Subject: Hand puller for the farm and recovery range

We need a cable come-along: a hand-levered wire rope puller with a hook at each end. Our shops sell to farmers, fencers and off-road drivers, who use it to strain wire, drag logs and free stuck vehicles. It is for pulling, not lifting.

It must pull 1,000 kg between the hooks, worked by one adult with no more than 550 N on the handle at any point. We want at least 1.1 m of hook travel and, wound in, no more than 600 mm between the hook seats. The handle may reach 450 mm from its pivot, since people work beside posts and bumpers. Keep the mass under 3.5 kg.

If the user lets go, the load may run back 10 mm at most. It must also let a load out under control, in steps no larger than that. Slack rope should pull out by hand without tangling on the drum. A slack sling must not fall off a hook. The rope needs three times the strength of its working load. If somebody overdoes it, the tool should bend where they can see it before anything parts.

It will live outdoors, in rain and mud, with a drop of oil now and then. Nuts and bolts should be ordinary metric ones.

We plan on 60,000 a year and can pay 15 euros each, packed. The maker is a pressed-steel tool shop. Its presses take strip up to 5 mm thick, and it has no welding.

**Design reasoning**

**One rope line or two**

The pull is 1,000 kg, or 9.8 kN. A single rope would need 29.4 kN of strength, which means about 6 mm rope. On a 30 mm barrel, 1.1 m of travel then reaches a third layer at about 28 mm radius. With the longest handle allowed, the hand sits about 408 mm from the axle and must push 9,800 × 28 / 408 = 670 N. That is over the limit.

So I take the rope round a pulley block and back to the frame. Each line carries 4.9 kN, and a 4.8 mm 7 x 19 rope breaking at 18.7 kN gives a factor of 3.8. The price is twice the rope for the same travel. A barrel 26.5 mm wide takes five turns in each of four layers, at radii of 17.4, 21.4, 25.4 and 29.4 mm. With three turns always left on, the hook travels 1.3 m. The full drum reaches 31.8 mm radius.

The hand now pushes at 339 mm from the axle, so the outer layer needs 4,900 × 29.4 / 339 = 425 N and the first layer 252 N. Friction should bring these to about 490 and 290 N. The grip ends 381 mm from the axle.

The 30 mm barrel and the sheave's 23 mm groove root bend the rope sharply. Larger ones would cost hand force, length and mass, so rope life stays open until the buyer says how many pulls it must last and a test shows it. If it falls short, both must grow.

**Holding 144 N m with thin strip**

The full drum sees 4.9 kN × 29.4 mm = 144 N m. One toothed wheel would take this at one end of the drum and twist both fork and frame. I put a wheel at each end, with a pawl bearing on both.

Each wheel should be 6 mm thick, but the presses stop at 5 mm. Three 2 mm plates make a wheel, and six plates from one die make a drum. The pawls are built the same way, three plates a side on a cross bar. Teeth and pawls are C45, hardened to 42 HRC. The plates sit on 21 mm squares on a cold-formed core, whose ends are staked over them. That needs no welding.

Sixteen teeth give steps of 22.5 degrees, at most 11.5 mm of rope and 5.8 mm at the hook. The tooth roots lie just outside the full rope, so the wheels also serve as flanges.

The holding pawl pivots on the front cross bolt and stands as a strut against a tooth. The drive pawl pivots in the lever, 56 mm from the axle. Its spring hooks into a curved slot: one end of the slot presses the claws in, the other holds them clear, with their heel against a lug on the lever.

**Letting a load out**

A screw brake would let out smoothly, but it needs threads and friction discs that 15 euros won't cover. I use the two pawls in turn. With the drive pawl switched off, the lever goes fully forward. There the holding spring's toe presses the claws into the teeth, and they wind up a second spring. Once the claws carry the load, that trip spring throws the holding pawl out. Easing the lever back lets one tooth pass before the holding pawl catches. The two springs must work in step, so this needs proving on samples.

For free spooling, the drive pawl is switched off and a thumb trigger holds the other out. A spring-strip keeper under the drum follows the rope down, so slack turns stay in place.

**Frame and swivel**

Two 24 x 4 mm straps carry everything to the anchor. If they ran straight, the nose bolt would span 53 mm between strap centres. With 9.8 kN in its middle, an M8 bolt would see 9,800 × 53 / 4 over 31 mm³ at its thread, about 4,200 MPa. I crank the straps in to a 6.5 mm gap at the nose, which cuts the span to 10.5 mm, and make that bolt class 10.9. The same sum then gives 830 MPa against a yield of about 900, before tightening. In the class 8.8 block bolts, which span 15.5 mm, it gives 1,225 against 640. The tubes round these bolts share the bending; how much must be worked out before release, and the bolts thickened if it is too little. At the tail the straps meet face to face. The pull tries to straighten the cranks, so the straps are C45 at 38 HRC, bent soft, drilled and then hardened.

Hardened tubes stand between the straps at the axle, both cross bolts and the nose. The bolts clamp the tubes, and the moving parts turn on them. The wheels with their staked rims measure 42.1 mm across, inside a 42.5 mm fork. The fork is 48.5 mm outside, in a 49 mm frame.

At the nose a forged stem swings on its tube, and a clevis of 5 mm strip turns under the stem's head. The anchor hook hangs on a 12 mm pin. Frame and rope can therefore line up with the pull.

A clevis of 3.5 mm strip would see about 1,140 MPa at the edge of its stem hole against a yield of about 1,150. A 1% margin is too little for the piece that holds the anchor hook. The 5 mm strip has larger bends, and keeping them off the stem's head makes the clevis 7 mm wider. Each leg then pulls its 4,900 N from 3.5 mm farther out, over the 47 mm³ left beside the hole: 1,140 × (3.5 / 5)² + 4,900 × 3.5 / 47 = about 920 MPa. Its legs then stand 28 mm apart at the pin, between their middles. A 10 mm pin would see 9,800 × 28 / 4 over 98 mm³, or 700 MPa. The 12 mm pin has 170 mm³ and sees about 400 MPa, against a yield of 640 once it is hardened and tempered to class 8.8.

**Lever, hooks and the rest**

The lever is two identical 3 mm pressings, one turned over. They are flat at the fork, channelled along the arm and closed to a tube inside the soft grip. They stay unhardened S355, so that overload bends them.

The hooks are 42CrMo4 drop forgings, quenched and tempered to yield near 770 MPa, each with a sprung sheet latch. Straps, links, cheeks, latches, clevis and guard come from blanking and bending dies, which 60,000 a year pays for. The sheave is turned and the tubes are sawn from stock. I buy the rope, thimble, ferrule, shims, clips, rivets and eight M6 and M8 bolts with their nuts.

**Putting it together**

The wheels are staked on the core and the pawl plates on their bars. The lever halves are riveted and the grip pushed on. The drive pawl and its spring go into the fork, then the drum and axle tube. The holding pawl, with both its springs, goes in next, then the far strap, rear spacer, swivel and nose tube. The near strap closes the frame. Guard, cross bolts, anchor hook, links and rope guide follow, and the block and rope eye come last.

**Check against the brief**

- Pull of 1,000 kg: to be tested. The nose and block bolts must first be worked out, and two other places are close. I estimate 335 MPa at the lever's worst spot against a yield of 355, and 730 MPa at the inner edge of the hooks' backs against about 770. The soft stem will bed in slightly on the first pull.
- Handle force under 550 N: about 490 N on the full drum, with friction estimated; to be tested.
- Travel of 1.1 m: met, 1.3 m.
- Hook seats within 600 mm: met, about 500 mm.
- Handle within 450 mm: met, 381 mm.
- Mass under 3.5 kg: met, 3.0 kg.
- Run-back under 10 mm: met while winding in, 5.8 mm on the outer layer. While letting out it depends on the trip spring, so that is to be tested.
- Letting out in steps: one tooth, 5.8 mm at most; to be tested.
- Slack rope kept on the drum: to be tested.
- Slings kept on: met for rings up to 16 mm. The throat passes only 17 mm, so thick shackles won't enter. A wider hook would be longer and heavier, so the buyer must still say whether this one is enough.
- Rope factor of three: 3.8 in the straight rope. The tight bends at the sheave and barrel lower it, by handbook figures about a fifth, to about 3.0. That leaves no margin, so a stronger rope or a larger sheave and barrel must be worked out, and the reeved rope is to be tested.
- Bending before parting: to be tested. The lever alone would miss it on the first layer and leave it doubtful on the second. It should fold near 1,200 N, about 2.4 times the rating on a full drum. On the first layer that is 1,200 / 290 = 4.1 times, or 20 kN in an 18.7 kN rope. The second layer reaches about 16.5 kN, which the tight bends may not allow. The strap cranks should bend visibly earlier, but a pipe on the handle could still part the rope, so a label, which isn't in the model yet, must forbid one, and lifting too. A label won't stop a pipe, so the hooks, which feel the same pull on every layer, are tempered to open visibly near 24 kN: 2.4 times the rated pull, but only 12 kN in each line. The middle of a hook's back lies 21.7 mm off the line of pull, so 24 kN bends it with 24,000 × 21.7 = 520 N m. Over a plastic modulus of about 700 mm³ that is 745 MPa, and the straight pull brings it to the 770 MPa at which the whole back yields. A test must show that the hooks keep their shape at the rated pull and open before the reeved rope or anything else parts.
- Weather: zinc on most steel, paint on the guard; to be tested. The keeper is only blackened and relies on oil, so it needs a rustproof coat or stainless strip.
- Metric fasteners: met.
- Strip up to 5 mm, no welding: met, 5 mm in the clevis and 4 mm at most elsewhere.
- Cost of 15 euros: not costed; pieces, assembly and packing are still to be priced. Repeated plates, identical lever halves and the absence of a brake serve it.

Two more trade-offs remain. A loaded stroke winds only three teeth, because letting out uses the front of the lever's swing. The guard has just 2.2 mm of metal above its axle bolt hole, which I accept because it carries only itself and the keeper.

design.py (build123d, millimetres) builds the pieces and their assembly, and ends with product, the parts list, where each made piece names the folder of its shop programs. Its other words: bodies: what moves as one, the first standing still; joins: how the copies of a body hold; joints: a tree, each at 0 in the pose drawn; stops: copies that meet at the end of a range; couples: gears, screws, belts and cables; followers: pushed along until they touch; springs: their two ends; cables: drawn only; order: each copy with the way it comes from, and how far; show: about six seconds of the product at work; stands: false if it is held, hung or bolted down; mounted: what a wall, door or bench holds; slack: loose by nature, but captive; bends: pressed aside as the other moves; carries: the load of its use; yearly: how many are made in a year; spec: the ratings, loads, sizes and flows of such a product. Part 1 of 2:

FILE: design.py
"""Cable come-along puller, 1 t on a double line.

Pieces are drawn as seen from the side: X toward the load, Y up, Z toward the viewer, the drum's axis at the origin.
"""
from functools import cache
from math import acos, asin, atan2, cos, degrees, hypot, pi, radians, sin, sqrt, tan

from build123d import *


RATED_PULL = 9800  # N
AXLE_HEIGHT = 90.5

LEVER_ANGLE, DRUM_ANGLE, DRIVE_PAWL_ANGLE, HOLDING_PAWL_ANGLE = 40, 83.5, -5, 141.7
STEM_ANGLE, ANCHOR_HOOK_ANGLE, LOAD_HOOK_ANGLE, EYE_ANGLE = -7, -80, 65, 40
BLOCK_AT, BLOCK_ANGLE = (117.5, 37.5), 64

# Standard fasteners: ISO 4017 bolts, class 8.8 unless named, and ISO 7040 nuts (across flats, head height, nut's hexagon, nut's height)
HEXAGONS = {6: (10, 4, 5.2, 7), 8: (13, 5.3, 6.8, 9.2)}
M6_HOLE, M8_HOLE = 6.4, 8.4
RIVET_D, LATCH_RIVET_D, RIVET_PLAY = 4, 3, 0.2
E_CLIPS = {7: (14, 0.9), 8: (16, 1)}  # DIN 6799 by groove: outside, thickness
PLAY, PIVOT_PLAY = 0.2, 0.4  # on the diameter: round a bolt or pin, and where a piece turns on a tube

# Frame
STRAP_T, STRAP_W, STRAP_BEND_R, FRAME_INSIDE, NOSE_GAP = 4, 24, 7.5, 49, 6.5
NOSE_X, FRONT_X, REAR_X, TAIL_X, TAIL_END = -99, -62, 60, 96, 10
STRAP_HOLES = [(NOSE_X, M8_HOLE), (FRONT_X, M6_HOLE), (0, M8_HOLE), (REAR_X, M6_HOLE), (TAIL_X, M6_HOLE)]
NOSE_Z, SIDE_Z, TAIL_Z = (NOSE_GAP + STRAP_T) / 2, (FRAME_INSIDE + STRAP_T) / 2, STRAP_T / 2
STRAP_PATH = [(NOSE_X - STRAP_W / 2, NOSE_Z), (-86, NOSE_Z), (-74, SIDE_Z), (71, SIDE_Z), (82, TAIL_Z), (TAIL_X + TAIL_END, TAIL_Z)]
GUARD_T, GUARD_BEND_R, GUARD_TOP, GUARD_FLOOR, GUARD_FLOOR_X, GUARD_EAR, GUARD_LOBE = 1.2, 1.5, 6.5, -41, 46, 13, 7
GUARD_Z = FRAME_INSIDE / 2 + STRAP_T + GUARD_T
GUARD_PATH = [(y, z * (GUARD_Z - GUARD_T / 2)) for y, z in ((GUARD_TOP, 1), (GUARD_FLOOR - GUARD_T / 2, 1), (GUARD_FLOOR - GUARD_T / 2, -1), (GUARD_TOP, -1))]
GUARD_FOOT = GUARD_FLOOR + GUARD_BEND_R
GUARD_SIDE = [(GUARD_FLOOR_X, GUARD_FOOT, 0), (REAR_X + GUARD_EAR, GUARD_TOP, GUARD_LOBE), (FRONT_X - GUARD_EAR, GUARD_TOP, GUARD_LOBE), (-GUARD_FLOOR_X, GUARD_FOOT, 0)]
AXLE_TUBE, PAWL_TUBE, TUBE_WALL = 12, 10, 1.8
COLLAR_D, COLLAR_L = 14, 4.5  # keeps the holding pawl in line with the wheels
SHIM_D, SHIM_T = 16, 1.5  # DIN 988, does the same for the drive pawl

# Drum
PLATE_T, PLATES, TEETH, DRUM_W = 2, 3, 16, 26.5
WHEEL_T = PLATES * PLATE_T
TOOTH = [(32, 0, 1), (39.5, 0, 1.2), (38.5, 8, 8)]  # radius, angle, rounding: root, crest, back
CORE_D, CORE_BORE, SQUARE, SQUARE_R, SQUARE_PLAY = 30, AXLE_TUBE + PIVOT_PLAY, 21, 4, 0.3
CORE_RIM_D, CORE_RIM_H = 29, 1.8  # staked all round the outer plates' holes, against the rope's side thrust
ROPE_D, ROPE_LAYERS, ROPE_RISE, ROPE_TURNS, DEAD_TURNS = 4.8, 4, 4, 5, 3
LAYER_RADII = [(CORE_D + ROPE_D) / 2 + i * ROPE_RISE for i in range(ROPE_LAYERS)]
ROPE_R = LAYER_RADII[-1]
STOP_D, STOP_L, POCKET_D, POCKET_FLOOR, ANCHOR_HOLE, ANCHOR_Z = 8, 8, 8.5, 6.8, 5.2, 8.2  # the rope's end stop lies sunk in the barrel, beside one wheel
ANCHOR_Y, POCKET_Y, POCKET_END = POCKET_FLOOR + STOP_D / 2, POCKET_FLOOR + POCKET_D / 2, STOP_L / 2 - 0.3
KEEPER_T, KEEPER_W, KEEPER_BEND_R, KEEPER_ANGLE, KEEPER_LEAF, KEEPER_LIP, KEEPER_FLARE = 0.3, 22, 3, 77, 44, 5, 35  # keeps slack turns on the drum
KEEPER_RIVET_Z = 5

# Lever
LEVER_T, LEVER_L, FORK_INSIDE, LEG_W, KINK_R = 3, 378, 42.5, 27, 20
FORK_START, FORK_END, FLANGE_RUN, PAWL_U, STUD_AT = 74, 148, 12, 56, (122, 2.5)
FORK_ANGLE = degrees(atan2(FORK_INSIDE / 2, FORK_END - FORK_START))
LEVER_RIVETS = [167 + 55 * i for i in range(3)]
LANCE_U, LANCE_L, LANCE_W, LANCE_ANGLE, LANCE_R = 46.5, 7.5, 4, 60, 2  # the lug that stops the released drive pawl
CHANNEL = (12, 6, 85, 0.5)  # flat, radius at mid-thickness, angle, lip
TANG_D, TANG_START, TANG_RUN = 20, 297, 15  # the halves close to a tube inside the grip
TANG_R = (TANG_D - LEVER_T) / 2
TANG_TURN = (6, 7.5, 0, 1.5)  # a section like CHANNEL: the flat that leads into the tube
BARB_L, BARB_BACK, BARB_H = 14, 2, 0.6  # holds the grip on and leads it in
GRIP_D, GRIP_BORE, GRIP_L, GRIP_END, GRIP_CAP_D, GRIP_CAP_L = 24.5, 19, 84, 3, 25.5, 18
STUD_SHANK, STUD_D, STUD_L, STUD_HEAD, STUD_STAKE = 4, 5.5, 8, (8, 1.8), (6, 1.2)

# Pawls: the pivot at the origin, the tip toward -X; corners are x, y, rounding
CLAW_FRONT = [(-9, 11, 10), (-22, 17, 12), (-34, 12, 12), (-38.5, 5, 8), (-41, -1, 1), (-27, 3, 20), (-12.5, 0, 10)]
HEEL = [(-4.5, -7.7, 1), (-8.3, -13.8, 1.5), (-1.5, -14, 3)]  # meets the lever's lug
CLAW = CLAW_FRONT + HEEL + [(11, -8, 10), (11, 6, 6), (3, 16, 2)]
TAIL = CLAW_FRONT + HEEL + [(9, -8, 10), (14, 1, 8), (28, 7.5, 4), (10.5, 27.5, 4), (3, 14, 6)]
TAIL_SLOT, TAIL_SLOT_W = [(20, 10), (14.5, 13.8), (11.5, 19.7)], 3  # pull seat, hump, release seat
STRUT_FRONT = [(-7, 11, 12), (-23, 16.5, 15), (-40, 10, 15), (-47, -1, 1), (-33, 3, 20), (-15, 0, 15), (-6, -9, 9), (9, -9, 8.5)]
STRUT = STRUT_FRONT + [(9, 9, 8.5)]
TRIGGER_X, TRIGGER_FROM, TRIGGER_TO, TRIGGER_L, TRIGGER_BEND_R = -3, 16, 28, 13, 3
TRIGGER = STRUT_FRONT + [(9, 6, 6), (3, 15, 6), (3, TRIGGER_TO, 2), (TRIGGER_X, TRIGGER_TO, 0), (TRIGGER_X, 10, 1.5)]
BAR_AT, BAR_D, BAR_SHANK, BAR_HEAD = (-21, 9), 7, 5, (7.5, 1.5)
DRIVE_SPRING_D, DRIVE_SPRING_WIRE = 9, 1.2
COIL_R, TOE_R, TOE_X = 6.5, 3.5, 10  # both coils on the front spacer; the holding spring's toe lies on the far strap, so far behind it
HOLDING_WIRE, HOLDING_PITCH, HOLDING_TURNS, HOLDING_LEG, HOLDING_TOE = 1.6, 2.8, 6, 24, 17.5
HOLDING_HOOK = 7  # the toe's end turns down outside the far strap, so that it can't slide off
TRIP_WIRE, TRIP_PITCH, TRIP_TURNS, TRIP_REACH, TRIP_ANGLE, TRIP_TOE, TRIP_EYE = 2, 2.4, 2, 19, -118, 7.5, 230  # lifts the holding pawl to let a load down

# Swivel
STEM_EYE_D, STEM_EYE_T, STEM_NECK_D, STEM_D, STEM_HEAD, DRAFT = 26, 5.6, 13, 10, (14, 4), 7
CLEVIS_T, CLEVIS_W, CLEVIS_TOP, CLEVIS_SPAN, CLEVIS_LEAN, CLEVIS_LEG, CLEVIS_HOLE = 5, 22, 24, 35.5, 8, 26.8, 12.3
CLEVIS_BEND_R = 1.5 * CLEVIS_T
CLEVIS_PIN_DROP = CLEVIS_TOP + CLEVIS_T / 2 + CLEVIS_LEG * cos(radians(CLEVIS_LEAN))
CLEVIS_PIN = (12, 8, 15, 2.5, 35.6)  # shank, groove, head, head's height, grip
STEM_CONE_Y, STEM_NECK_Y = -13.5, -18  # once clear of the straps, the flat eye swells to the round neck
STEM_HOLE, END_FLOAT, PIN_TIP = 10.8, 0.3, 2

# Hooks: the eye at the origin, hanging toward -Y
HOOK_T, HOOK_EDGE_R, EYE_D, EYE_BORE = 10.5, 3, 28, 14
BACK_AT, BACK_R, BACK_FROM, BACK_SWEEP, BILL_L = (3, -44.5), 27.5, 46, 213, 9.5
TIP_R, TIP_SWEEP, TIP_L, BOWL_R, BOWL_SWEEP = 4, 161, 14.3, 13, 185
LUG_AT, LUG_ROOT, LUG_R, LUG_T = (-10.5, -16.5), (-7.5, -15), 4.3, 4.8  # under the latch, all on the far side, with the spring beside it
LATCH_T, LATCH_W, LATCH_BEND_R, LATCH_ROOF, LATCH_L, LATCH_HEEL, LATCH_H, LATCH_TIP_H, LATCH_ANGLE = 1, 14, 1, 5.5, 24.5, 1.5, 13, 3.5, -2.8
LATCH_WIRE, LATCH_COIL_R, LATCH_PITCH, LATCH_TURNS, LATCH_LEGS, LATCH_LEG_ANGLES = 0.9, 3.75, 0.92, 5, (10, 14), (42, 177.2)

# Dead end, guide and block
LINK_T, LINK_W, LINK_R, LINK_PITCH, LINK_ENDS = 3, 22, 5, 21, (8, 10)
DEAD_END_PIN = (8, 7, 11, 2, 2 * (STRAP_T + LINK_T) + 0.7)
GUIDE_T, GUIDE_W, GUIDE_PLAY, GUIDE_FOOT, GUIDE_ARCH_Y = 2.5, 18, 0.4, 8, 13
GUIDE_FLAT, GUIDE_FLARE, GUIDE_FLARE_R = 14, 35, 4  # both edges turn away from the rope
THIMBLE_R, THIMBLE_T, THIMBLE_LEAN, EYE_BEND_R = 6.5, 0.8, 20, 20
FERRULE_FROM, FERRULE_L, FERRULE_WALL = 29, 18, 2.1  # EN 13411-3 size 5
CHEEK_T, CHEEK_PITCH, CHEEK_R, BLOCK_GAP = 4, 46, (19, 11), 11.5
CHEEK_HOLES_AT, CHEEK_HOLE = (28, 7.5), 4
BUSH_D, BUSH_WALL = 13, 2.3
SHEAVE_D, SHEAVE_W, SHEAVE_ROOT, SHEAVE_BORE, GROOVE_R, GROOVE_FLARE = 32, 11, 23, BUSH_D + PIVOT_PLAY, 2.6, 20

BASE = (Align.CENTER, Align.CENTER, Align.MIN)


def polar(r, angle, about=(0, 0)):
    return about[0] + r * cos(radians(angle)), about[1] + r * sin(radians(angle))


def rounded(corners):
    """A face from corners (x, y, rounding)."""
    with BuildSketch() as face:
        with BuildLine():
            FilletPolyline([c[:2] for c in corners], radius=[c[2] for c in corners], close=True)
        make_face()
    return face.sketch if face.face().normal_at().Z > 0 else Sketch([-face.face()])


def strip(path, thickness, radius):
    """The section of a strip bent along its mid-line, with that inside radius."""
    with BuildSketch() as section:
        with BuildLine():
            FilletPolyline(path, radius=radius + thickness / 2)
        trace(line_width=thickness)
    return section.sketch


def teardrop(wide_r, narrow_r, pitch):
    """Two rounds, at the origin and along X, and their tangents."""
    lean = degrees(acos((wide_r - narrow_r) / pitch))
    with BuildSketch() as outline:
        with BuildLine():
            wide = CenterArc((0, 0), wide_r, lean, 360 - 2 * lean)
            narrow = CenterArc((pitch, 0), narrow_r, -lean, 2 * lean)
            Line(wide @ 1, narrow @ 0)
            Line(narrow @ 1, wide @ 0)
        make_face()
    return outline.sketch


def make_tube(d, wall, length):
    with BuildPart() as tube:
        Cylinder(d / 2, length)
        Hole(d / 2 - wall)
    return tube.part


def make_turned(*steps):
    """A round piece from steps (diameter, from z, to z)."""
    with BuildPart() as piece:
        for d, start, end in steps:
            with Locations((0, 0, start)):
                Cylinder(d / 2, end - start, align=BASE)
    return piece.part


# ---- Frame

def make_strap(holes=STRAP_HOLES):
    first, last = STRAP_PATH[0][0], STRAP_PATH[-1][0]
    with BuildPart() as strap:
        with BuildSketch(Plane.XZ):
            add(strip(STRAP_PATH, STRAP_T, STRAP_BEND_R))
        extrude(amount=STRAP_W / 2, both=True)
        fillet(strap.edges().filter_by(Axis.Z).filter_by(lambda e: min(abs(e.center().X - x) for x in (first, last)) < 0.01), TAIL_END)
        for x, d in holes:
            with Locations((x, 0)):
                Hole(d / 2)
    return strap.part


def make_guard():
    with BuildPart() as guard:
        with BuildSketch(Plane.YZ):
            add(strip(GUARD_PATH, GUARD_T, GUARD_BEND_R))
        extrude(amount=-2 * FRONT_X, both=True)
        with BuildSketch():
            add(rounded(GUARD_SIDE + [(x, GUARD_FLOOR - 2 * GUARD_T, 0) for x in (-GUARD_FLOOR_X, GUARD_FLOOR_X)]))
        extrude(amount=2 * GUARD_Z, both=True, mode=Mode.INTERSECT)
        for x, d in STRAP_HOLES[1:4]:
            with Locations((x, 0)):
                Hole((d + PLAY) / 2)
        with Locations(Plane.XZ), Locations((0, KEEPER_RIVET_Z), (0, -KEEPER_RIVET_Z)):
            Hole((RIVET_D + PLAY) / 2)
    return guard.part


def keeper_path():
    """A spring U on the guard's floor; its long leaves follow the rope down to the first layer."""
    floor, reach = GUARD_FLOOR + KEEPER_T / 2, ROPE_R + ROPE_D / 2 + KEEPER_T / 2
    foot = ((reach + floor * cos(radians(KEEPER_ANGLE))) / sin(radians(KEEPER_ANGLE)), floor)
    knee = polar(KEEPER_LEAF, KEEPER_ANGLE, foot)
    half = [foot, knee, polar(KEEPER_LIP, KEEPER_ANGLE - KEEPER_FLARE, knee)]
    return [(-x, y) for x, y in half[::-1]] + half


def make_keeper():
    with BuildPart() as keeper:
        with BuildSketch():
            add(strip(keeper_path(), KEEPER_T, KEEPER_BEND_R))
        extrude(amount=KEEPER_W / 2, both=True)
        with Locations(Plane.XZ), Locations((0, KEEPER_RIVET_Z), (0, -KEEPER_RIVET_Z)):
            Hole((RIVET_D + RIVET_PLAY) / 2)
    return keeper.part


def make_axle_sleeve():
    return make_tube(AXLE_TUBE, TUBE_WALL, FRAME_INSIDE)


def make_spacer():
    return make_tube(PAWL_TUBE, TUBE_WALL, FRAME_INSIDE)


def make_nose_sleeve():
    return make_tube(AXLE_TUBE, TUBE_WALL, NOSE_GAP)


def make_collar():
    return make_tube(COLLAR_D, TUBE_WALL, COLLAR_L)


# ---- Drum

def make_ratchet_plate():
    with BuildPart() as plate:
        with BuildSketch():
            add(rounded([(*polar(r, a + 360 * i / TEETH), f) for i in range(TEETH) for r, a, f in TOOTH]))
            RectangleRounded(SQUARE + SQUARE_PLAY, SQUARE + SQUARE_PLAY, SQUARE_R, mode=Mode.SUBTRACT)
        extrude(amount=PLATE_T)
    return plate.part


def make_core(rim_d=CORE_RIM_D, rim_h=CORE_RIM_H):
    with BuildPart() as core:
        Cylinder(CORE_D / 2, DRUM_W)
        with BuildSketch():
            RectangleRounded(SQUARE, SQUARE, SQUARE_R)
        extrude(amount=DRUM_W / 2 + WHEEL_T, both=True)
        with Locations((0, 0, (DRUM_W + rim_h) / 2 + WHEEL_T), (0, 0, -(DRUM_W + rim_h) / 2 - WHEEL_T)):
            Cylinder(rim_d / 2, rim_h)
        Hole(CORE_BORE / 2)
        with Locations(Plane.YZ.offset(POCKET_END)), Locations((POCKET_Y, ANCHOR_Z)):
            Cylinder(POCKET_D / 2, CORE_D, align=(Align.CENTER, Align.CENTER, Align.MAX), mode=Mode.SUBTRACT)
            Cone(POCKET_D / 2, 0, POCKET_D / 2 / tan(radians(59)), align=BASE, mode=Mode.SUBTRACT)
        with Locations(Plane.YZ), Locations((ANCHOR_Y, ANCHOR_Z)):  # the rope leaves clockwise, the way it is wound
            Cylinder(ANCHOR_HOLE / 2, CORE_D, align=BASE, mode=Mode.SUBTRACT)
    return core.part


def make_rope():
    with BuildPart() as rope:
        with Locations(Plane.YZ), Locations((ANCHOR_Y, ANCHOR_Z)):
            Cylinder(STOP_D / 2, STOP_L)
            fillet(rope.edges().filter_by(GeomType.CIRCLE), 1)
            Cylinder(ROPE_D / 2, CORE_D / 2, align=BASE)
        with BuildSketch(Plane.XZ):
            with Locations((CORE_D / 2, 0)):
                Rectangle(ROPE_R - CORE_D / 2 - 1, DRUM_W - PLAY, align=(Align.MIN, Align.CENTER))
            with Locations((ROPE_R, 0)), GridLocations(0, ROPE_D + 0.05, 1, ROPE_TURNS):
                Circle(ROPE_D / 2)
        revolve(axis=Axis.Z)
    return rope.part


# ---- Lever

def lever_section(flat, radius, angle, lip):
    """Edges of the two faces of a lever half across its width; the web's middle is at the origin."""
    faces = []
    for skin in (-LEVER_T / 2, LEVER_T / 2):
        if angle:
            turn = 1 if angle > 0 else -1
            half = [(flat / 2, skin)] + [polar(radius - turn * skin, a - turn * 90, (flat / 2, turn * radius)) for a in (angle / 2, angle)]
        else:
            half = [((flat + radius * k) / 2, skin) for k in range(3)]
        half.append(polar(lip, angle, half[-1]))
        left = [(-x, y) for x, y in half]
        bend = Edge.make_three_point_arc if angle else lambda a, _, b: Edge.make_line(a, b)
        faces.append([Edge.make_line(left[3], left[2]), bend(*left[2::-1]), Edge.make_line(left[0], half[0]), bend(*half[:3]), Edge.make_line(*half[2:])])
    return faces


def sheet_section(*form):
    under, over = lever_section(*form)
    return Face(Wire([*under, Edge.make_line(under[-1] @ 1, over[-1] @ 1), *over, Edge.make_line(over[0] @ 0, under[0] @ 0)]))


def lever_spans():
    """Stations (u, height of the web's middle, section) of each span along the lever."""
    leg_z, arm_z, slope = (FORK_INSIDE + LEVER_T) / 2, LEVER_T / 2, tan(radians(FORK_ANGLE))
    flat = (CHANNEL[0], (LEG_W - CHANNEL[0]) / 2 - CHANNEL[3], 0, CHANNEL[3])
    kink = KINK_R * slope / 2
    first = [(FORK_START - kink, leg_z, flat), (FORK_START, leg_z - kink * slope / 4, flat), (FORK_START + kink, leg_z - kink * slope, flat)]
    second = [(FORK_END - kink, arm_z + kink * slope, CHANNEL), (FORK_END, arm_z + kink * slope / 4, CHANNEL), (FORK_END + kink, arm_z, CHANNEL)]
    flanged = (FORK_START + FLANGE_RUN, leg_z - FLANGE_RUN * slope, CHANNEL)
    neck = (TANG_START - TANG_RUN, arm_z, CHANNEL)
    turning = (TANG_START - TANG_RUN / 2, (arm_z + TANG_R) / 2 + 0.5, TANG_TURN)
    tube = [(TANG_START, TANG_R), (LEVER_L - BARB_L, TANG_R), (LEVER_L - BARB_L + BARB_BACK, TANG_R + BARB_H), (LEVER_L, TANG_R - BARB_H)]
    arm = [second[-1], neck, turning] + [(u, r, (0.5, r - 0.25, -85, 0.3)) for u, r in tube]
    return [[(0, leg_z, flat), first[0]], first, [first[-1], flanged], [flanged, second[0]], second, *map(list, zip(arm, arm[1:]))]


STUD_SEAT = Pos(*STUD_AT, (FORK_END - STUD_AT[0]) * tan(radians(FORK_ANGLE))) * Rot(0, FORK_ANGLE, 0)
STUD_GRIP = LEVER_T * cos(radians(FORK_ANGLE))
LEVER_HOLES = [(0, AXLE_TUBE + PIVOT_PLAY), (PAWL_U, M6_HOLE)] + [(u, RIVET_D + RIVET_PLAY) for u in LEVER_RIVETS]


def lance():
    """The window in the leg, and the lug that is bent inward out of it."""
    bend = (LANCE_U, (FORK_INSIDE + LEVER_T) / 2)
    root = LANCE_U + LANCE_R + 1
    with BuildPart() as window, Locations((root, 0, FORK_INSIDE / 2)):
        Box(root - LANCE_U + LANCE_L, LANCE_W, LEVER_T, align=(Align.MAX, Align.CENTER, Align.MIN))
    with BuildPart() as lug:
        with BuildSketch(Plane.XZ):
            add(strip([(root, bend[1]), bend, polar(LANCE_L, 180 + LANCE_ANGLE, bend)], LEVER_T, LANCE_R))
        extrude(amount=LANCE_W / 2, both=True)
    return window.part, lug.part


@cache
def make_lever_half():
    window, lug = lance()
    with BuildPart() as half:
        for span in lever_spans():
            loft([Plane.YZ * Pos(0, z, u) * sheet_section(*form) for u, z, form in span], ruled=len(span) == 2)
        with Locations((0, 0, FORK_INSIDE / 2)):
            Cylinder(LEG_W / 2, LEVER_T, align=BASE)
        for u, d in LEVER_HOLES:
            with Locations((u, 0)):
                Hole(d / 2)
        with Locations(STUD_SEAT):
            Cylinder((STUD_SHANK + RIVET_PLAY) / 2, 4 * LEVER_T, mode=Mode.SUBTRACT)
        add(window, mode=Mode.SUBTRACT)
        add(lug)
    return half.part

def make_grip():
    with BuildPart() as grip:
        with BuildSketch(Plane.XZ):
            add(rounded([(GRIP_BORE / 2, 0, 0), (GRIP_D / 2, 0, 0), (GRIP_D / 2, GRIP_L - GRIP_CAP_L, 10), (GRIP_CAP_D / 2, GRIP_L - GRIP_CAP_L + 4, 10),
                         (GRIP_CAP_D / 2, GRIP_L, 5), (0, GRIP_L, 0), (0, GRIP_L - GRIP_END, 0), (GRIP_BORE / 2, GRIP_L - GRIP_END, 0)]))
        revolve(axis=Axis.Z)
    return grip.part


def make_stud(stake=STUD_STAKE):
    return make_turned((STUD_HEAD[0], -STUD_L - STUD_HEAD[1], -STUD_L), (STUD_D, -STUD_L, 0), (STUD_SHANK, 0, STUD_GRIP), (stake[0], STUD_GRIP, STUD_GRIP + stake[1]))


# ---- Pawls: each is five plates and a tail or trigger plate, staked on a cross bar

def pawl_outline(corners):
    with BuildSketch() as outline:
        add(rounded(corners))
        Circle((PAWL_TUBE + PIVOT_PLAY) / 2, mode=Mode.SUBTRACT)
        with Locations(BAR_AT):
            Circle((BAR_SHANK + RIVET_PLAY) / 2, mode=Mode.SUBTRACT)
    return outline.sketch

def make_claw_plate():
    with BuildPart() as plate:
        extrude(pawl_outline(CLAW), PLATE_T)
    return plate.part


def make_tail_plate():
    """The spring's hook in the lower seat presses the claws in; in the upper seat it holds them clear."""
    with BuildPart() as plate:
        with BuildSketch():
            add(pawl_outline(TAIL))
            SlotArc(Edge.make_three_point_arc(*TAIL_SLOT), TAIL_SLOT_W, mode=Mode.SUBTRACT)
        extrude(amount=PLATE_T)
    return plate.part


def make_holding_plate():
    with BuildPart() as plate:
        extrude(pawl_outline(STRUT), PLATE_T)
    return plate.part


def make_trigger_plate():
    pad_x = TRIGGER_X - TRIGGER_BEND_R - PLATE_T / 2
    with BuildPart() as plate:
        extrude(pawl_outline(TRIGGER), PLATE_T)
        with BuildSketch(Plane.XZ.offset(-TRIGGER_TO)):
            add(strip([(0, PLATE_T / 2), (pad_x, PLATE_T / 2), (pad_x, PLATE_T - TRIGGER_L)], PLATE_T, TRIGGER_BEND_R))
        extrude(amount=TRIGGER_TO - TRIGGER_FROM)
        fillet(plate.edges().filter_by(Axis.X).group_by(Axis.Z)[0], PLATE_T / 2)
    return plate.part


def make_cross_bar(head=BAR_HEAD):
    end = DRUM_W / 2 + WHEEL_T
    return make_turned((BAR_D, -DRUM_W / 2, DRUM_W / 2), (BAR_SHANK, -end, end), (head[0], end, end + head[1]), (head[0], -end - head[1], -end))


def make_pawl_sleeve():
    return make_tube(PAWL_TUBE, TUBE_WALL, FORK_INSIDE)


def make_torsion_spring(wire, radius, pitch, sweep_angle, legs, toe=0, eye=0, hook=0):
    """A right-hand coil about Z that starts on +X, with a tangent leg at each end; a toe turns the first one down and may end in a hook, an eye ends the second."""
    along = Vector(polar(1, sweep_angle + 90))
    coil, halves = Helix(pitch, pitch * sweep_angle / 360, radius), round(sweep_angle / 180)
    path = [Bezier((radius, bool(toe) * TOE_R - legs[0]), coil @ 0 - (coil % 0) * wire, coil @ 0), *[coil.trim(i / halves, (i + 1) / halves) for i in range(halves)],
            Bezier(coil @ 1, coil @ 1 + (coil % 1) * wire, coil @ 1 + along * 2 * wire, coil @ 1 + along * legs[1])]
    if toe:
        knee = TangentArc(path[0] @ 0, (radius, -legs[0], -TOE_R), tangent=-(path[0] % 0))
        path = [Line((radius, -legs[0], -toe), knee @ 1), knee, *path]
    if hook:
        bend = TangentArc(path[0] @ 0, (radius, TOE_R - legs[0], -toe - TOE_R), tangent=(0, 0, -1))
        path = [Line((radius, hook - legs[0], -toe - TOE_R), bend @ 1), bend, *path]
    if eye:
        path.append(ThreePointArc(*[path[-1] @ 1 + Vector(polar(eye, sweep_angle + 180 - a, polar(eye, sweep_angle))) for a in (0, TRIP_EYE / 2, TRIP_EYE)]))
    with BuildPart() as spring:
        with BuildSketch(Plane(path[0] @ 0, z_dir=path[0] % 0)):
            Circle(wire / 2)
        sweep(path=Wire([line.edge() for line in path]))
    return spring.part


# Letting down: at the end of a forward stroke the released claws meet the holding spring's toe, which presses them into the next teeth.
# They also wind up the trip spring by its toe. Once they carry the load, it throws the holding pawl out, and keeps it out until a tooth has passed.
# Both springs are left-handed; the holding spring's second leg lies on the pawl's cross bar, and the trip spring's eye goes round it.
BAR_R, BAR_ANGLE, TRIP_EYE_R = hypot(*BAR_AT), degrees(atan2(*BAR_AT[::-1])), (BAR_D + TRIP_WIRE + PLAY) / 2
TOE_Y = (STRAP_W + HOLDING_WIRE) / 2
HOLDING_LEGS = (sqrt(TOE_X**2 + TOE_Y**2 - COIL_R**2), HOLDING_LEG)
HOLDING_FROM = degrees(atan2(TOE_Y, TOE_X) - atan2(HOLDING_LEGS[0], COIL_R))
HOLDING_SWEEP = 360 * HOLDING_TURNS + (HOLDING_FROM - HOLDING_PAWL_ANGLE - BAR_ANGLE - degrees(acos((COIL_R + (HOLDING_WIRE + BAR_D) / 2) / BAR_R)) + 180) % 360 - 180
TRIP_LEGS = (sqrt(TRIP_REACH**2 - COIL_R**2), sqrt(BAR_R**2 - (COIL_R + TRIP_EYE_R) ** 2))
TRIP_FROM = TRIP_ANGLE + degrees(acos(COIL_R / TRIP_REACH))
TRIP_SWEEP = 360 * TRIP_TURNS + BAR_ANGLE - degrees(acos((COIL_R + TRIP_EYE_R) / BAR_R)) - TRIP_FROM
LATCH_SWEEP = 360 * LATCH_TURNS + LATCH_LEG_ANGLES[1] - LATCH_LEG_ANGLES[0]


def make_holding_spring():
    return make_torsion_spring(HOLDING_WIRE, COIL_R, HOLDING_PITCH, HOLDING_SWEEP, HOLDING_LEGS, HOLDING_TOE, hook=HOLDING_HOOK).mirror(Plane.XY)


def make_trip_spring():
    return make_torsion_spring(TRIP_WIRE, COIL_R, TRIP_PITCH, TRIP_SWEEP, TRIP_LEGS, TRIP_TOE, TRIP_EYE_R).mirror(Plane.XY)


def make_latch_spring():
    return make_torsion_spring(LATCH_WIRE, LATCH_COIL_R, LATCH_PITCH, LATCH_SWEEP, LATCH_LEGS)


# ---- Swivel and hooks

def make_stem(head=STEM_HEAD, drilled=True):
    under = CLEVIS_TOP + CLEVIS_T + END_FLOAT
    with BuildPart() as stem:
        with BuildSketch():
            add(teardrop(STEM_EYE_D / 2, STEM_NECK_D / 2 - 1, -STEM_NECK_Y), rotation=-90)
        extrude(amount=STEM_EYE_T / 2, taper=DRAFT)
        fillet(stem.edges().group_by(Axis.Z)[-1], 1.5)
        mirror(about=Plane.XY)
        with BuildSketch():
            Polygon((0, STEM_CONE_Y), (STEM_EYE_T / 2 - 0.4, STEM_CONE_Y), (STEM_NECK_D / 2, STEM_NECK_Y), (STEM_NECK_D / 2, 1 - CLEVIS_TOP), (STEM_D / 2, END_FLOAT - CLEVIS_TOP),
                    (STEM_D / 2, -under), (head[0] / 2, -under), (head[0] / 2, 0.6 - under - head[1]), (0, -under - head[1]), align=None)
        revolve(axis=Axis.Y)
        if drilled:
            Hole((AXLE_TUBE + PIVOT_PLAY) / 2)
    return stem.part


def clevis_path():
    corner = (CLEVIS_SPAN / 2, -CLEVIS_TOP - CLEVIS_T / 2)
    half = [corner, polar(CLEVIS_LEG + CLEVIS_W / 2, -90 - CLEVIS_LEAN, corner)]
    return [(-z, y) for z, y in half[::-1]] + half


def make_clevis(stem_hole=STEM_HOLE, drilled=True):
    """The legs' tips stand 20 apart, so the riveting tool for the stem's head passes between them."""
    with BuildPart() as clevis:
        with BuildSketch(Plane.ZY):
            add(strip(clevis_path(), CLEVIS_T, CLEVIS_BEND_R))
        extrude(amount=CLEVIS_W / 2, both=True)
        fillet(clevis.edges().filter_by(lambda e: abs(e.length - CLEVIS_T) < 0.01 and e.center().Y < -CLEVIS_PIN_DROP), CLEVIS_W / 2 - 1)
        if drilled:
            with Locations((0, -CLEVIS_PIN_DROP)):
                Hole(CLEVIS_HOLE / 2)
        with Locations(Plane.XZ.offset(CLEVIS_TOP)):
            Cylinder(stem_hole / 2, 4 * CLEVIS_T, mode=Mode.SUBTRACT)
    return clevis.part


def groove_width(groove):
    return E_CLIPS[groove][1] + 0.05


def make_pin(d, groove, head_d, head_h, grip):
    """A headed pin with a groove for a DIN 6799 E-clip."""
    beyond = grip + groove_width(groove)
    with BuildPart() as pin:
        add(make_turned((head_d, 0, head_h), (d, -grip, 0), (groove, -beyond, -grip), (d, -beyond - PIN_TIP, -beyond)))
        rims = pin.edges().filter_by(GeomType.CIRCLE).sort_by(Axis.Z)
        fillet([rims[0], rims[-1]], 0.5)
    return pin.part


def make_clevis_pin():
    return make_pin(*CLEVIS_PIN)


def make_dead_end_pin():
    return make_pin(*DEAD_END_PIN)


@cache
def make_hook(drilled=True):
    with BuildPart() as hook:
        with BuildSketch() as outline:
            with BuildLine():
                back = CenterArc(BACK_AT, BACK_R, BACK_FROM, -BACK_SWEEP)
                bill = Line(back @ 1, back @ 1 + (back % 1) * BILL_L)
                tip = JernArc(bill @ 1, bill % 1, TIP_R, -TIP_SWEEP)
                throat = Line(tip @ 1, tip @ 1 + (tip % 1) * TIP_L)
                bowl = JernArc(throat @ 1, throat % 1, BOWL_R, BOWL_SWEEP)
                Polyline(bowl @ 1, bowl @ 1 + (bowl % 1) * BACK_R * 1.25, back @ 0 - (back % 0) * BACK_R, back @ 0)
            make_face()
            Circle(EYE_D / 2)
            fillet(outline.vertices().filter_by(lambda v: abs(hypot(v.X, v.Y) - EYE_D / 2) < 0.01 and v.Y < -1), 4)
        extrude(amount=HOOK_T / 2)
        draft(hook.faces().filter_by(Axis.Z, reverse=True), Plane.XY, DRAFT)
        Cone(EYE_BORE / 2, EYE_BORE / 2 + HOOK_T * tan(radians(DRAFT)), HOOK_T, align=BASE, mode=Mode.SUBTRACT)
        fillet(hook.faces().sort_by(Axis.Z)[-1].edges(), HOOK_EDGE_R)
        mirror(about=Plane.XY)
        with BuildSketch():
            SlotCenterPoint(LUG_ROOT, LUG_AT, 2 * LUG_R)
        extrude(amount=-LUG_T, taper=DRAFT)
        if drilled:
            with Locations(LUG_AT):
                Hole((LATCH_RIVET_D + PLAY) / 2)
    return hook.part


LATCH_PATH = [(x, z * (LATCH_W - LATCH_T) / 2) for x, z in ((LATCH_L, 1), (LATCH_T / 2 - LATCH_ROOF, 1), (LATCH_T / 2 - LATCH_ROOF, -1), (LATCH_L, -1))]
LATCH_FOLD = LATCH_T + LATCH_BEND_R - LATCH_ROOF
LATCH_SIDE = [(LATCH_FOLD, LATCH_HEEL, 0), (1, 4.5, 3.5), (LATCH_H - LATCH_ROOF, -4, 4), (LATCH_TIP_H - LATCH_ROOF, -LATCH_L, 1), (LATCH_FOLD, -LATCH_L, 0)]


def make_latch():
    with BuildPart() as latch:
        with BuildSketch(Plane.XZ):
            add(strip(LATCH_PATH, LATCH_T, LATCH_BEND_R))
        extrude(amount=2 * LATCH_L, both=True)
        with BuildSketch():
            add(rounded(LATCH_SIDE + [(-LATCH_W, -LATCH_L, 0), (-LATCH_W, LATCH_HEEL, 0)]))
        extrude(amount=LATCH_W, both=True, mode=Mode.INTERSECT)
        Hole((LATCH_RIVET_D + RIVET_PLAY) / 2)
    return latch.part


# ---- Dead end, guide and block

def make_link():
    with BuildPart() as link:
        with BuildSketch():
            with Locations((-LINK_ENDS[0], 0)):
                RectangleRounded(LINK_PITCH + sum(LINK_ENDS), LINK_W, LINK_R, align=(Align.MIN, Align.CENTER))
            Circle(M6_HOLE / 2, mode=Mode.SUBTRACT)
            with Locations((LINK_PITCH, 0)):
                Circle((DEAD_END_PIN[0] + PLAY) / 2, mode=Mode.SUBTRACT)
        extrude(amount=LINK_T)
    return link.part


GUIDE_Z = STRAP_T + LINK_T + GUIDE_PLAY / 2 + GUIDE_T


def guide_arch(foot=GUIDE_FOOT):
    """The untrimmed U: two flared legs that end at the foot, and a half round over the rope."""
    corner = (GUIDE_FLAT / 2, GUIDE_Z - GUIDE_T / 2)
    half = [corner, polar(GUIDE_FLAT / 2, GUIDE_FLARE, corner)]
    with BuildPart() as body:
        with BuildSketch(Plane.XZ.offset(-GUIDE_ARCH_Y)) as leg:
            add(strip([(-x, z) for x, z in half[::-1]] + half, GUIDE_T, GUIDE_FLARE_R))
        extrude(amount=GUIDE_ARCH_Y + foot)
        mirror(about=Plane.XY)
        revolve(leg.sketch, Axis((0, GUIDE_ARCH_Y, 0), (-1, 0, 0)), 180)
    return body.part


def make_guide():
    with BuildPart() as guide:
        add(guide_arch())
        with BuildSketch(), Locations((0, -GUIDE_FOOT)):
            RectangleRounded(GUIDE_W, 6 * GUIDE_FOOT, GUIDE_FOOT - 1, align=(Align.CENTER, Align.MIN))
        extrude(amount=2 * GUIDE_Z, both=True, mode=Mode.INTERSECT)
        Hole(M6_HOLE / 2)
    return guide.part


EYE_LAY = ROPE_D / 2 + 0.02


def thimble_path():
    """The rope's mid-line round the thimble, whose crown bears on the dead-end pin."""
    r, lean = THIMBLE_R + THIMBLE_T + ROPE_D / 2, radians(THIMBLE_LEAN)
    flank = (r * cos(lean) - EYE_LAY - EYE_BEND_R * (1 - cos(lean))) / sin(lean)
    with BuildLine() as path:
        crown = CenterArc((THIMBLE_R - DEAD_END_PIN[0] / 2, 0), r, 90 - THIMBLE_LEAN, 180 + 2 * THIMBLE_LEAN)
        PolarLine(crown @ 0, flank, -THIMBLE_LEAN)
        PolarLine(crown @ 1, flank, THIMBLE_LEAN)
    return path.wire()


def make_thimble():
    path = thimble_path()
    with BuildPart() as thimble:
        with BuildSketch(Plane(path @ 0.5, x_dir=(1, 0, 0), z_dir=(0, 1, 0))):
            Circle(ROPE_D / 2 + THIMBLE_T)
            Circle(EYE_LAY, mode=Mode.SUBTRACT)
            Rectangle(ROPE_D, 2 * ROPE_D, align=(Align.MAX, Align.CENTER), mode=Mode.SUBTRACT)
        sweep(path=path)
    return thimble.part


def make_rope_eye():
    end = FERRULE_FROM + FERRULE_L + 1
    with BuildPart() as eye:
        with BuildLine() as path:
            add(thimble_path())
            for side, tip in zip((-1, 1), path.vertices().group_by(Axis.X)[-1].sort_by(Axis.Y)):
                bend = JernArc(tip, polar(1, -side * THIMBLE_LEAN), EYE_BEND_R, side * THIMBLE_LEAN)
                Line(bend @ 1, (end, side * EYE_LAY))
        with BuildSketch(Plane.YZ.offset(end)), Locations((EYE_LAY, 0)):
            Circle(ROPE_D / 2)
        sweep(path=path.wire())
    return eye.part


def make_ferrule():
    with BuildPart() as ferrule:
        with BuildSketch(Plane.YZ.offset(FERRULE_FROM)):
            SlotCenterToCenter(ROPE_D, ROPE_D + 2 * FERRULE_WALL)
            SlotCenterToCenter(ROPE_D + 0.04, ROPE_D, mode=Mode.SUBTRACT)
        extrude(amount=FERRULE_L)
    return ferrule.part


def make_cheek():
    with BuildPart() as cheek:
        with BuildSketch():
            add(teardrop(*CHEEK_R, CHEEK_PITCH))
            with Locations((0, 0), (CHEEK_PITCH, 0)):
                Circle(M8_HOLE / 2, mode=Mode.SUBTRACT)
            with Locations(*[(CHEEK_HOLES_AT[0], side * CHEEK_HOLES_AT[1]) for side in (1, -1)]):
                Circle(CHEEK_HOLE / 2, mode=Mode.SUBTRACT)
        extrude(amount=CHEEK_T)
    return cheek.part


def make_bush():
    return make_tube(BUSH_D, BUSH_WALL, BLOCK_GAP)


def make_sheave():
    with BuildPart() as sheave:
        Cylinder(SHEAVE_D / 2, SHEAVE_W)
        Hole(SHEAVE_BORE / 2)
        with BuildSketch(Plane.XZ):
            with BuildLine():
                root = CenterArc((SHEAVE_ROOT / 2 + GROOVE_R, 0), GROOVE_R, 90 + GROOVE_FLARE, 180 - 2 * GROOVE_FLARE)
                Polyline(root @ 1, root @ 1 + (root % 1) * SHEAVE_W, root @ 0 - (root % 0) * SHEAVE_W, root @ 0)
            make_face()
        revolve(axis=Axis.Z, mode=Mode.SUBTRACT)
    return sheave.part


# ---- Standard parts

def hexagon(d, height):
    flats = HEXAGONS[d][0]
    with BuildPart() as body:
        Cylinder(flats / sqrt(3), height, align=BASE)
        chamfer(body.edges().filter_by(GeomType.CIRCLE), flats / sqrt(3) - flats / 2 - 0.05)
        with BuildSketch():
            RegularPolygon(flats / 2 - 0.001, 6, major_radius=False)
        extrude(amount=height, mode=Mode.INTERSECT)
    return body.part


@cache
def make_bolt(d, length):
    with BuildPart() as bolt:
        add(hexagon(d, HEXAGONS[d][1]))
        add(make_turned((d, -length, 0)))
        chamfer(bolt.edges().sort_by(Axis.Z)[0], 0.6)
    return bolt.part


@cache
def make_nut(d):
    flats, _, body, height = HEXAGONS[d]
    with BuildPart() as nut:
        add(hexagon(d, body))
        with Locations((0, 0, body)):
            Cone(0.47 * flats, 0.4 * flats, height - body, align=BASE)
        Hole(d / 2)
    return nut.part


def make_rivet(d, grip):
    head, height = 0.875 * d, 0.6 * d
    with BuildPart() as rivet:
        with BuildSketch(Plane.XZ):
            with BuildLine():
                TangentArc((0, height), (head, 0), tangent=(1, 0))
                Polyline((head, 0), (d / 2, 0), (d / 2, -grip), (head, -grip))
                TangentArc((0, -grip - height), (head, -grip), tangent=(1, 0))
                Line((0, -grip - height), (0, height))
            make_face()
        revolve(axis=Axis.Z)
    return rivet.part


def make_e_clip(groove):
    outside, thickness = E_CLIPS[groove]
    with BuildPart() as clip:
        with BuildSketch():
            Circle(outside / 2)
            Circle(groove / 2, mode=Mode.SUBTRACT)
            Rectangle(outside, 0.85 * groove, align=(Align.MIN, Align.CENTER), mode=Mode.SUBTRACT)
        extrude(amount=thickness)
    return clip.part


# ---- Places

def on(base, x=0, y=0, z=0, angle=0):
    return base * Pos(x, y, z) * Rot(0, 0, angle)


def point(base, x=0, y=0, z=0):
    return [round(v, 3) for v in on(base, x, y, z).position]


FLIP = Rot(180, 0, 0)
FRAME = Plane((0, 0, AXLE_HEIGHT), x_dir=(0, 1, 0), z_dir=(1, 0, 0)).location
DRUM = on(FRAME, angle=DRUM_ANGLE)
LEVER = on(FRAME, angle=LEVER_ANGLE)
DRIVE_PAWL = on(LEVER, PAWL_U, angle=DRIVE_PAWL_ANGLE - LEVER_ANGLE)
HOLDING_PAWL = on(FRAME, FRONT_X, angle=HOLDING_PAWL_ANGLE)
STEM = on(FRAME, NOSE_X, angle=STEM_ANGLE)
CLEVIS_AXIS = on(STEM, 0, -CLEVIS_PIN_DROP)
BLOCK = on(FRAME, *BLOCK_AT, angle=BLOCK_ANGLE)
DEAD_END = on(FRAME, TAIL_X + LINK_PITCH)
ROPE_EYE = on(DEAD_END, angle=EYE_ANGLE)
HOOKS = [on(CLEVIS_AXIS, angle=ANCHOR_HOOK_ANGLE - STEM_ANGLE) * Pos(0, (CLEVIS_PIN[0] - EYE_BORE) / 2 + 0.03),
         on(BLOCK, CHEEK_PITCH, angle=LOAD_HOOK_ANGLE - BLOCK_ANGLE) * Pos(0, (BUSH_D - EYE_BORE) / 2 + 0.03)]
LATCHES = [on(hook, *LUG_AT, angle=LATCH_ANGLE) for hook in HOOKS]
LATCH_SPRINGS = [on(hook, *LUG_AT, 0.6 * LATCH_WIRE, LATCH_LEG_ANGLES[0]) for hook in HOOKS]
HOLDING_SPRING = on(FRAME, FRONT_X, 0, (HOLDING_WIRE + PLAY - DRUM_W) / 2, HOLDING_FROM) * FLIP
TRIP_SPRING = on(HOLDING_PAWL, z=(DRUM_W - TRIP_WIRE - PLAY) / 2, angle=TRIP_FROM)
STACK = [z + i * PLATE_T for z in (DRUM_W / 2, -DRUM_W / 2 - WHEEL_T) for i in range(PLATES)]  # the near stack first, from the inside
SPRING_SEAT, SPRING_POST = Vector(point(DRIVE_PAWL, *TAIL_SLOT[0], STACK[0] + PLATE_T / 2)), Vector(point(LEVER * STUD_SEAT, z=1.5 - STUD_L))
SPRING_AXIS = (SPRING_POST - SPRING_SEAT).normalized()
SPRING_ENDS = [SPRING_SEAT + SPRING_AXIS * PLAY, SPRING_POST + SPRING_AXIS * (STUD_D + DRIVE_SPRING_WIRE) / 2]
DRIVE_SPRING_L = round((SPRING_ENDS[1] - SPRING_ENDS[0]).length, 1)
DRIVE_SPRING = Plane(SPRING_ENDS[0], x_dir=SPRING_AXIS.cross(SPRING_AXIS.cross(Plane(FRAME).z_dir)), z_dir=SPRING_AXIS).location

# Bolts: thread, length, place, half the grip
BOLTS = {"Axle bolt": (8, 70, [FRAME], GUARD_Z), "Cross bolt": (6, 70, [on(FRAME, FRONT_X), on(FRAME, REAR_X)], GUARD_Z),
         "Pawl bolt": (6, 60, [on(LEVER, PAWL_U)], FORK_INSIDE / 2 + LEVER_T), "Tail bolt": (6, 30, [on(FRAME, TAIL_X)], GUIDE_Z),
         "Hook bolt": (8, 25, [on(FRAME, NOSE_X)], NOSE_GAP / 2 + STRAP_T), "Block bolt": (8, 30, [BLOCK, on(BLOCK, CHEEK_PITCH)], BLOCK_GAP / 2 + CHEEK_T)}


def make_drive_spring():
    r = (DRIVE_SPRING_D - DRIVE_SPRING_WIRE) / 2
    with BuildPart() as spring:
        with Locations((0, 0, DRIVE_SPRING_L / 2)):
            Cylinder(DRIVE_SPRING_D / 2, DRIVE_SPRING_L - 4 * r + DRIVE_SPRING_WIRE)
            Hole(r - DRIVE_SPRING_WIRE / 2)
        with Locations(Pos(0, 0, r) * Rot(90, 0, 0), Pos(0, 0, DRIVE_SPRING_L - r) * Rot(-90, 90, 0)):
            Torus(r, DRIVE_SPRING_WIRE / 2)
            with Locations((0, r + DRIVE_SPRING_WIRE / 3)):
                Cylinder(DRIVE_SPRING_WIRE / 3, 2 * r, rotation=(0, 90, 0))
        Box(2 * DRIVE_SPRING_D, 2 * DRIVE_SPRING_D, DRIVE_SPRING_L, align=BASE, mode=Mode.INTERSECT)
    return spring.part


def bolts(name):
    d, length, places, half = BOLTS[name]
    return [on(place, z=half) * make_bolt(d, length) for place in places]

def nuts(size):
    return [on(place, z=-half) * FLIP * make_nut(d) for d, _, places, half in BOLTS.values() if d == size for place in places]


if __name__ == "__main__":
    strap, spacer, collar, ratchet_plate, claw_plate, cross_bar = make_strap(), make_spacer(), make_collar(), make_ratchet_plate(), make_claw_plate(), make_cross_bar()
    holding_plate, latch, latch_spring, link, cheek, bush = make_holding_plate(), make_latch(), make_latch_spring(), make_link(), make_cheek(), make_bush()
    shim = make_tube(SHIM_D, (SHIM_D - PAWL_TUBE - 0.1) / 2, SHIM_T)
    assembly = Compound(children=[
        *[FRAME * side * strap for side in (Pos(), FLIP)],  # Strap
        FRAME * make_guard(),  # Guard-1
        FRAME * make_keeper(),  # Keeper-1
        *[on(FRAME, 0, GUARD_FLOOR + KEEPER_T, z) * Rot(-90, 0, 0) * make_rivet(RIVET_D, GUARD_T + KEEPER_T) for z in (KEEPER_RIVET_Z, -KEEPER_RIVET_Z)],  # Keeper rivet
        FRAME * make_axle_sleeve(),  # Axle sleeve-1
        on(FRAME, NOSE_X) * make_nose_sleeve(),  # Nose sleeve-1
        *[on(FRAME, x) * spacer for x in (FRONT_X, REAR_X)],  # Spacer
        *[on(FRAME, FRONT_X, 0, side * (FRAME_INSIDE - COLLAR_L) / 2) * collar for side in (1, -1)],  # Collar
        DRUM * make_core(),  # Core-1
        *[on(DRUM, z=z) * ratchet_plate for z in STACK],  # Ratchet plate
        DRUM * make_rope(),  # Rope-1
        *[LEVER * side * make_lever_half() for side in (Pos(), FLIP)],  # Lever half
        *[on(LEVER, u, 0, LEVER_T) * make_rivet(RIVET_D, 2 * LEVER_T) for u in LEVER_RIVETS],  # Lever rivet
        on(LEVER, TANG_START) * Rot(0, 90, 0) * make_grip(),  # Grip-1
        LEVER * STUD_SEAT * make_stud(),  # Stud-1
        on(LEVER, PAWL_U) * make_pawl_sleeve(),  # Pawl sleeve-1
        *[on(LEVER, PAWL_U, 0, side * ((DRUM_W + SHIM_T + PLAY) / 2 + WHEEL_T)) * shim for side in (1, -1)],  # Shim
        on(DRIVE_PAWL, z=STACK[0]) * make_tail_plate(),  # Tail plate-1
        on(HOLDING_PAWL, z=STACK[0]) * make_trigger_plate(),  # Trigger plate-1
        *[on(DRIVE_PAWL, z=z) * claw_plate for z in STACK[1:]],  # Claw plate
        *[on(HOLDING_PAWL, z=z) * holding_plate for z in STACK[1:]],  # Holding plate
        *[on(pawl, *BAR_AT) * cross_bar for pawl in (DRIVE_PAWL, HOLDING_PAWL)],  # Cross bar
        DRIVE_SPRING * make_drive_spring(),  # Drive spring-1
        HOLDING_SPRING * make_holding_spring(),  # Holding spring-1
        TRIP_SPRING * make_trip_spring(),  # Trip spring-1
        STEM * make_stem(),  # Stem-1
        STEM * make_clevis(),  # Clevis-1
        on(CLEVIS_AXIS, z=CLEVIS_PIN[4] / 2) * make_clevis_pin(),  # Clevis pin-1
        on(CLEVIS_AXIS, z=-CLEVIS_PIN[4] / 2, angle=-90) * FLIP * make_e_clip(CLEVIS_PIN[1]),  # Clevis clip-1
        *[place * make_hook() for place in HOOKS],  # Hook
        *[place * latch for place in LATCHES],  # Latch
        *[place * latch_spring for place in LATCH_SPRINGS],  # Latch spring
        *[on(place, z=LATCH_W / 2) * make_rivet(LATCH_RIVET_D, LATCH_W) for place in LATCHES],  # Latch rivet
        *[on(FRAME, TAIL_X, 0, z) * link for z in (STRAP_T, -STRAP_T - LINK_T)],  # Link
        on(FRAME, TAIL_X) * make_guide(),  # Guide-1
        on(DEAD_END, z=STRAP_T + LINK_T) * make_dead_end_pin(),  # Dead-end pin-1
        on(DEAD_END, z=STRAP_T + LINK_T - DEAD_END_PIN[4], angle=180) * FLIP * make_e_clip(DEAD_END_PIN[1]),  # Dead-end clip-1
        ROPE_EYE * make_thimble(),  # Thimble-1
        ROPE_EYE * make_rope_eye(),  # Rope eye-1
        ROPE_EYE * make_ferrule(),  # Ferrule-1
        *[on(BLOCK, z=z) * cheek for z in (BLOCK_GAP / 2, -BLOCK_GAP / 2 - CHEEK_T)],  # Cheek
        *[on(BLOCK, x) * bush for x in (0, CHEEK_PITCH)],  # Bush
        BLOCK * make_sheave(),  # Sheave-1
        *bolts("Axle bolt"),  # Axle bolt
        *bolts("Cross bolt"),  # Cross bolt
        *bolts("Pawl bolt"),  # Pawl bolt
        *bolts("Tail bolt"),  # Tail bolt
        *bolts("Hook bolt"),  # Hook bolt
        *bolts("Block bolt"),  # Block bolt
        *nuts(8),  # Nut M8
        *nuts(6),  # Nut M6
    ])

ZINC, YELLOW = "zinc steel", "yellow zinc steel"
MADE = {
    "structural steel S355": {"Link": ZINC, "Cheek": ZINC, "Lever half": ZINC},  # the lever is not hardened, so it bends in overload; its pressing grade is S355MC
    "steel DC01": {"Guard": "black paint", "Latch": ZINC},
    "steel C45": {"Strap": ZINC, "Ratchet plate": YELLOW, "Claw plate": YELLOW, "Tail plate": YELLOW, "Holding plate": ZINC, "Trigger plate": ZINC, "Clevis": ZINC,
                  "Axle sleeve": ZINC, "Nose sleeve": ZINC, "Spacer": ZINC, "Pawl sleeve": YELLOW, "Bush": ZINC},
    "mild steel S235": {"Guide": ZINC, "Collar": ZINC},
    "cold-heading steel C10C": {"Core": YELLOW, "Cross bar": YELLOW, "Stud": ZINC},
    "bolt steel 23MnB4": {"Stem": ZINC, "Clevis pin": ZINC, "Dead-end pin": ZINC},
    "alloy steel 42CrMo4": {"Hook": ZINC},  # tempered to yield near 770 MPa, so the hooks open before the rope parts
    "free-cutting steel 11SMnPb30": {"Sheave": ZINC},
    "spring steel": {"Keeper": "blackened steel", "Drive spring": ZINC, "Holding spring": ZINC, "Trip spring": ZINC, "Latch spring": ZINC},
    "TPE": {"Grip": "#e01a0c plastic"},
}
pieces = {name: {"folder": name.lower().replace(" ", "_").replace("-", "_"), "material": material, "finish": finish} for material, kinds in MADE.items() for name, finish in kinds.items()}
for name in ("Core", "Cross bar", "Stud", "Stem"):
    pieces[name]["set"] = True
pieces["Holding spring"]["flexible"] = True
pieces |= {name: {"bought": f"ISO4017 M{d}x{length}"} for name, (d, length, _, _) in BOLTS.items()}
pieces["Hook bolt"]["bought"] += " 10.9"  # drawn tight on the nose sleeve
pieces |= {
    "Nut M8": {"bought": "ISO7040 M8"}, "Nut M6": {"bought": "ISO7040 M6"},
    "Keeper rivet": {"bought": f"RIVET {RIVET_D}x{GUARD_T + KEEPER_T}"}, "Lever rivet": {"bought": f"RIVET {RIVET_D}x{2 * LEVER_T}"}, "Latch rivet": {"bought": f"RIVET {LATCH_RIVET_D}x{LATCH_W}"},
    "Clevis clip": {"bought": "DIN6799 8", "finish": ZINC}, "Dead-end clip": {"bought": "DIN6799 7", "finish": ZINC},
    "Rope": {"bought": "galvanised wire rope 4.8 mm 7x19, 3.3 m, with swaged end stop", "material": "steel", "finish": ZINC, "grams": 300},
    "Rope eye": {"bought": "eye of the 4.8 mm wire rope", "material": "steel", "finish": ZINC, "grams": 12},
    "Thimble": {"bought": "light wire rope thimble for 5 mm rope", "material": "steel", "finish": ZINC, "grams": 4},
    "Shim": {"bought": f"shim ring DIN 988 {PAWL_TUBE}x{SHIM_D}x{SHIM_T}", "material": "steel", "finish": ZINC, "grams": 1.4},
    "Ferrule": {"bought": "aluminium ferrule EN 13411-3 size 5", "material": "aluminium", "finish": "aluminium", "grams": 4},
}


def copies(name, *numbers):
    return [f"{name}-{n}" for n in numbers]


def way(base, x=0, y=0, z=0):
    return [round(v, 4) for v in on(base, x, y, z).position - base.position]


def hinge(name, base, moves, place, **more):
    return {"name": name, "type": "hinge", "on": base, "moves": moves, "at": point(place), "axis": NEAR, **more}


def put(names, direction=None, travel=30, **more):
    return {"put": names if isinstance(names, list) else [names], **({"from": direction, "travel": travel} if direction else {}), **more}


def stacked(near, far, post, *between):
    """Plates go on a shouldered post from both ends, which are then staked."""
    return [put(post), *between] + [put(p, NEAR, 12) for p in near] + [put(p, FAR, 12) for p in far[::-1]]


def hook_steps(n):
    latch, hook = LATCHES[n - 1], HOOKS[n - 1]
    return {"group": f"hook {n}", "steps": [
        put(f"Hook-{n}"), put(f"Latch-{n}", way(latch, *polar(1, 165)), 40, turn={"at": point(latch), "axis": NEAR, "angle": 45}),
        put(f"Latch spring-{n}", path=[way(hook, 10, -22), way(hook, z=15)]), put(f"Latch rivet-{n}", NEAR)]}


def spring_tips(place, radius, pitch, sweep_angle, legs, toe=0):
    return point(place, radius, -legs[0], toe), point(place, *polar(legs[1], sweep_angle + 90, polar(radius, sweep_angle)), pitch * sweep_angle / 360)
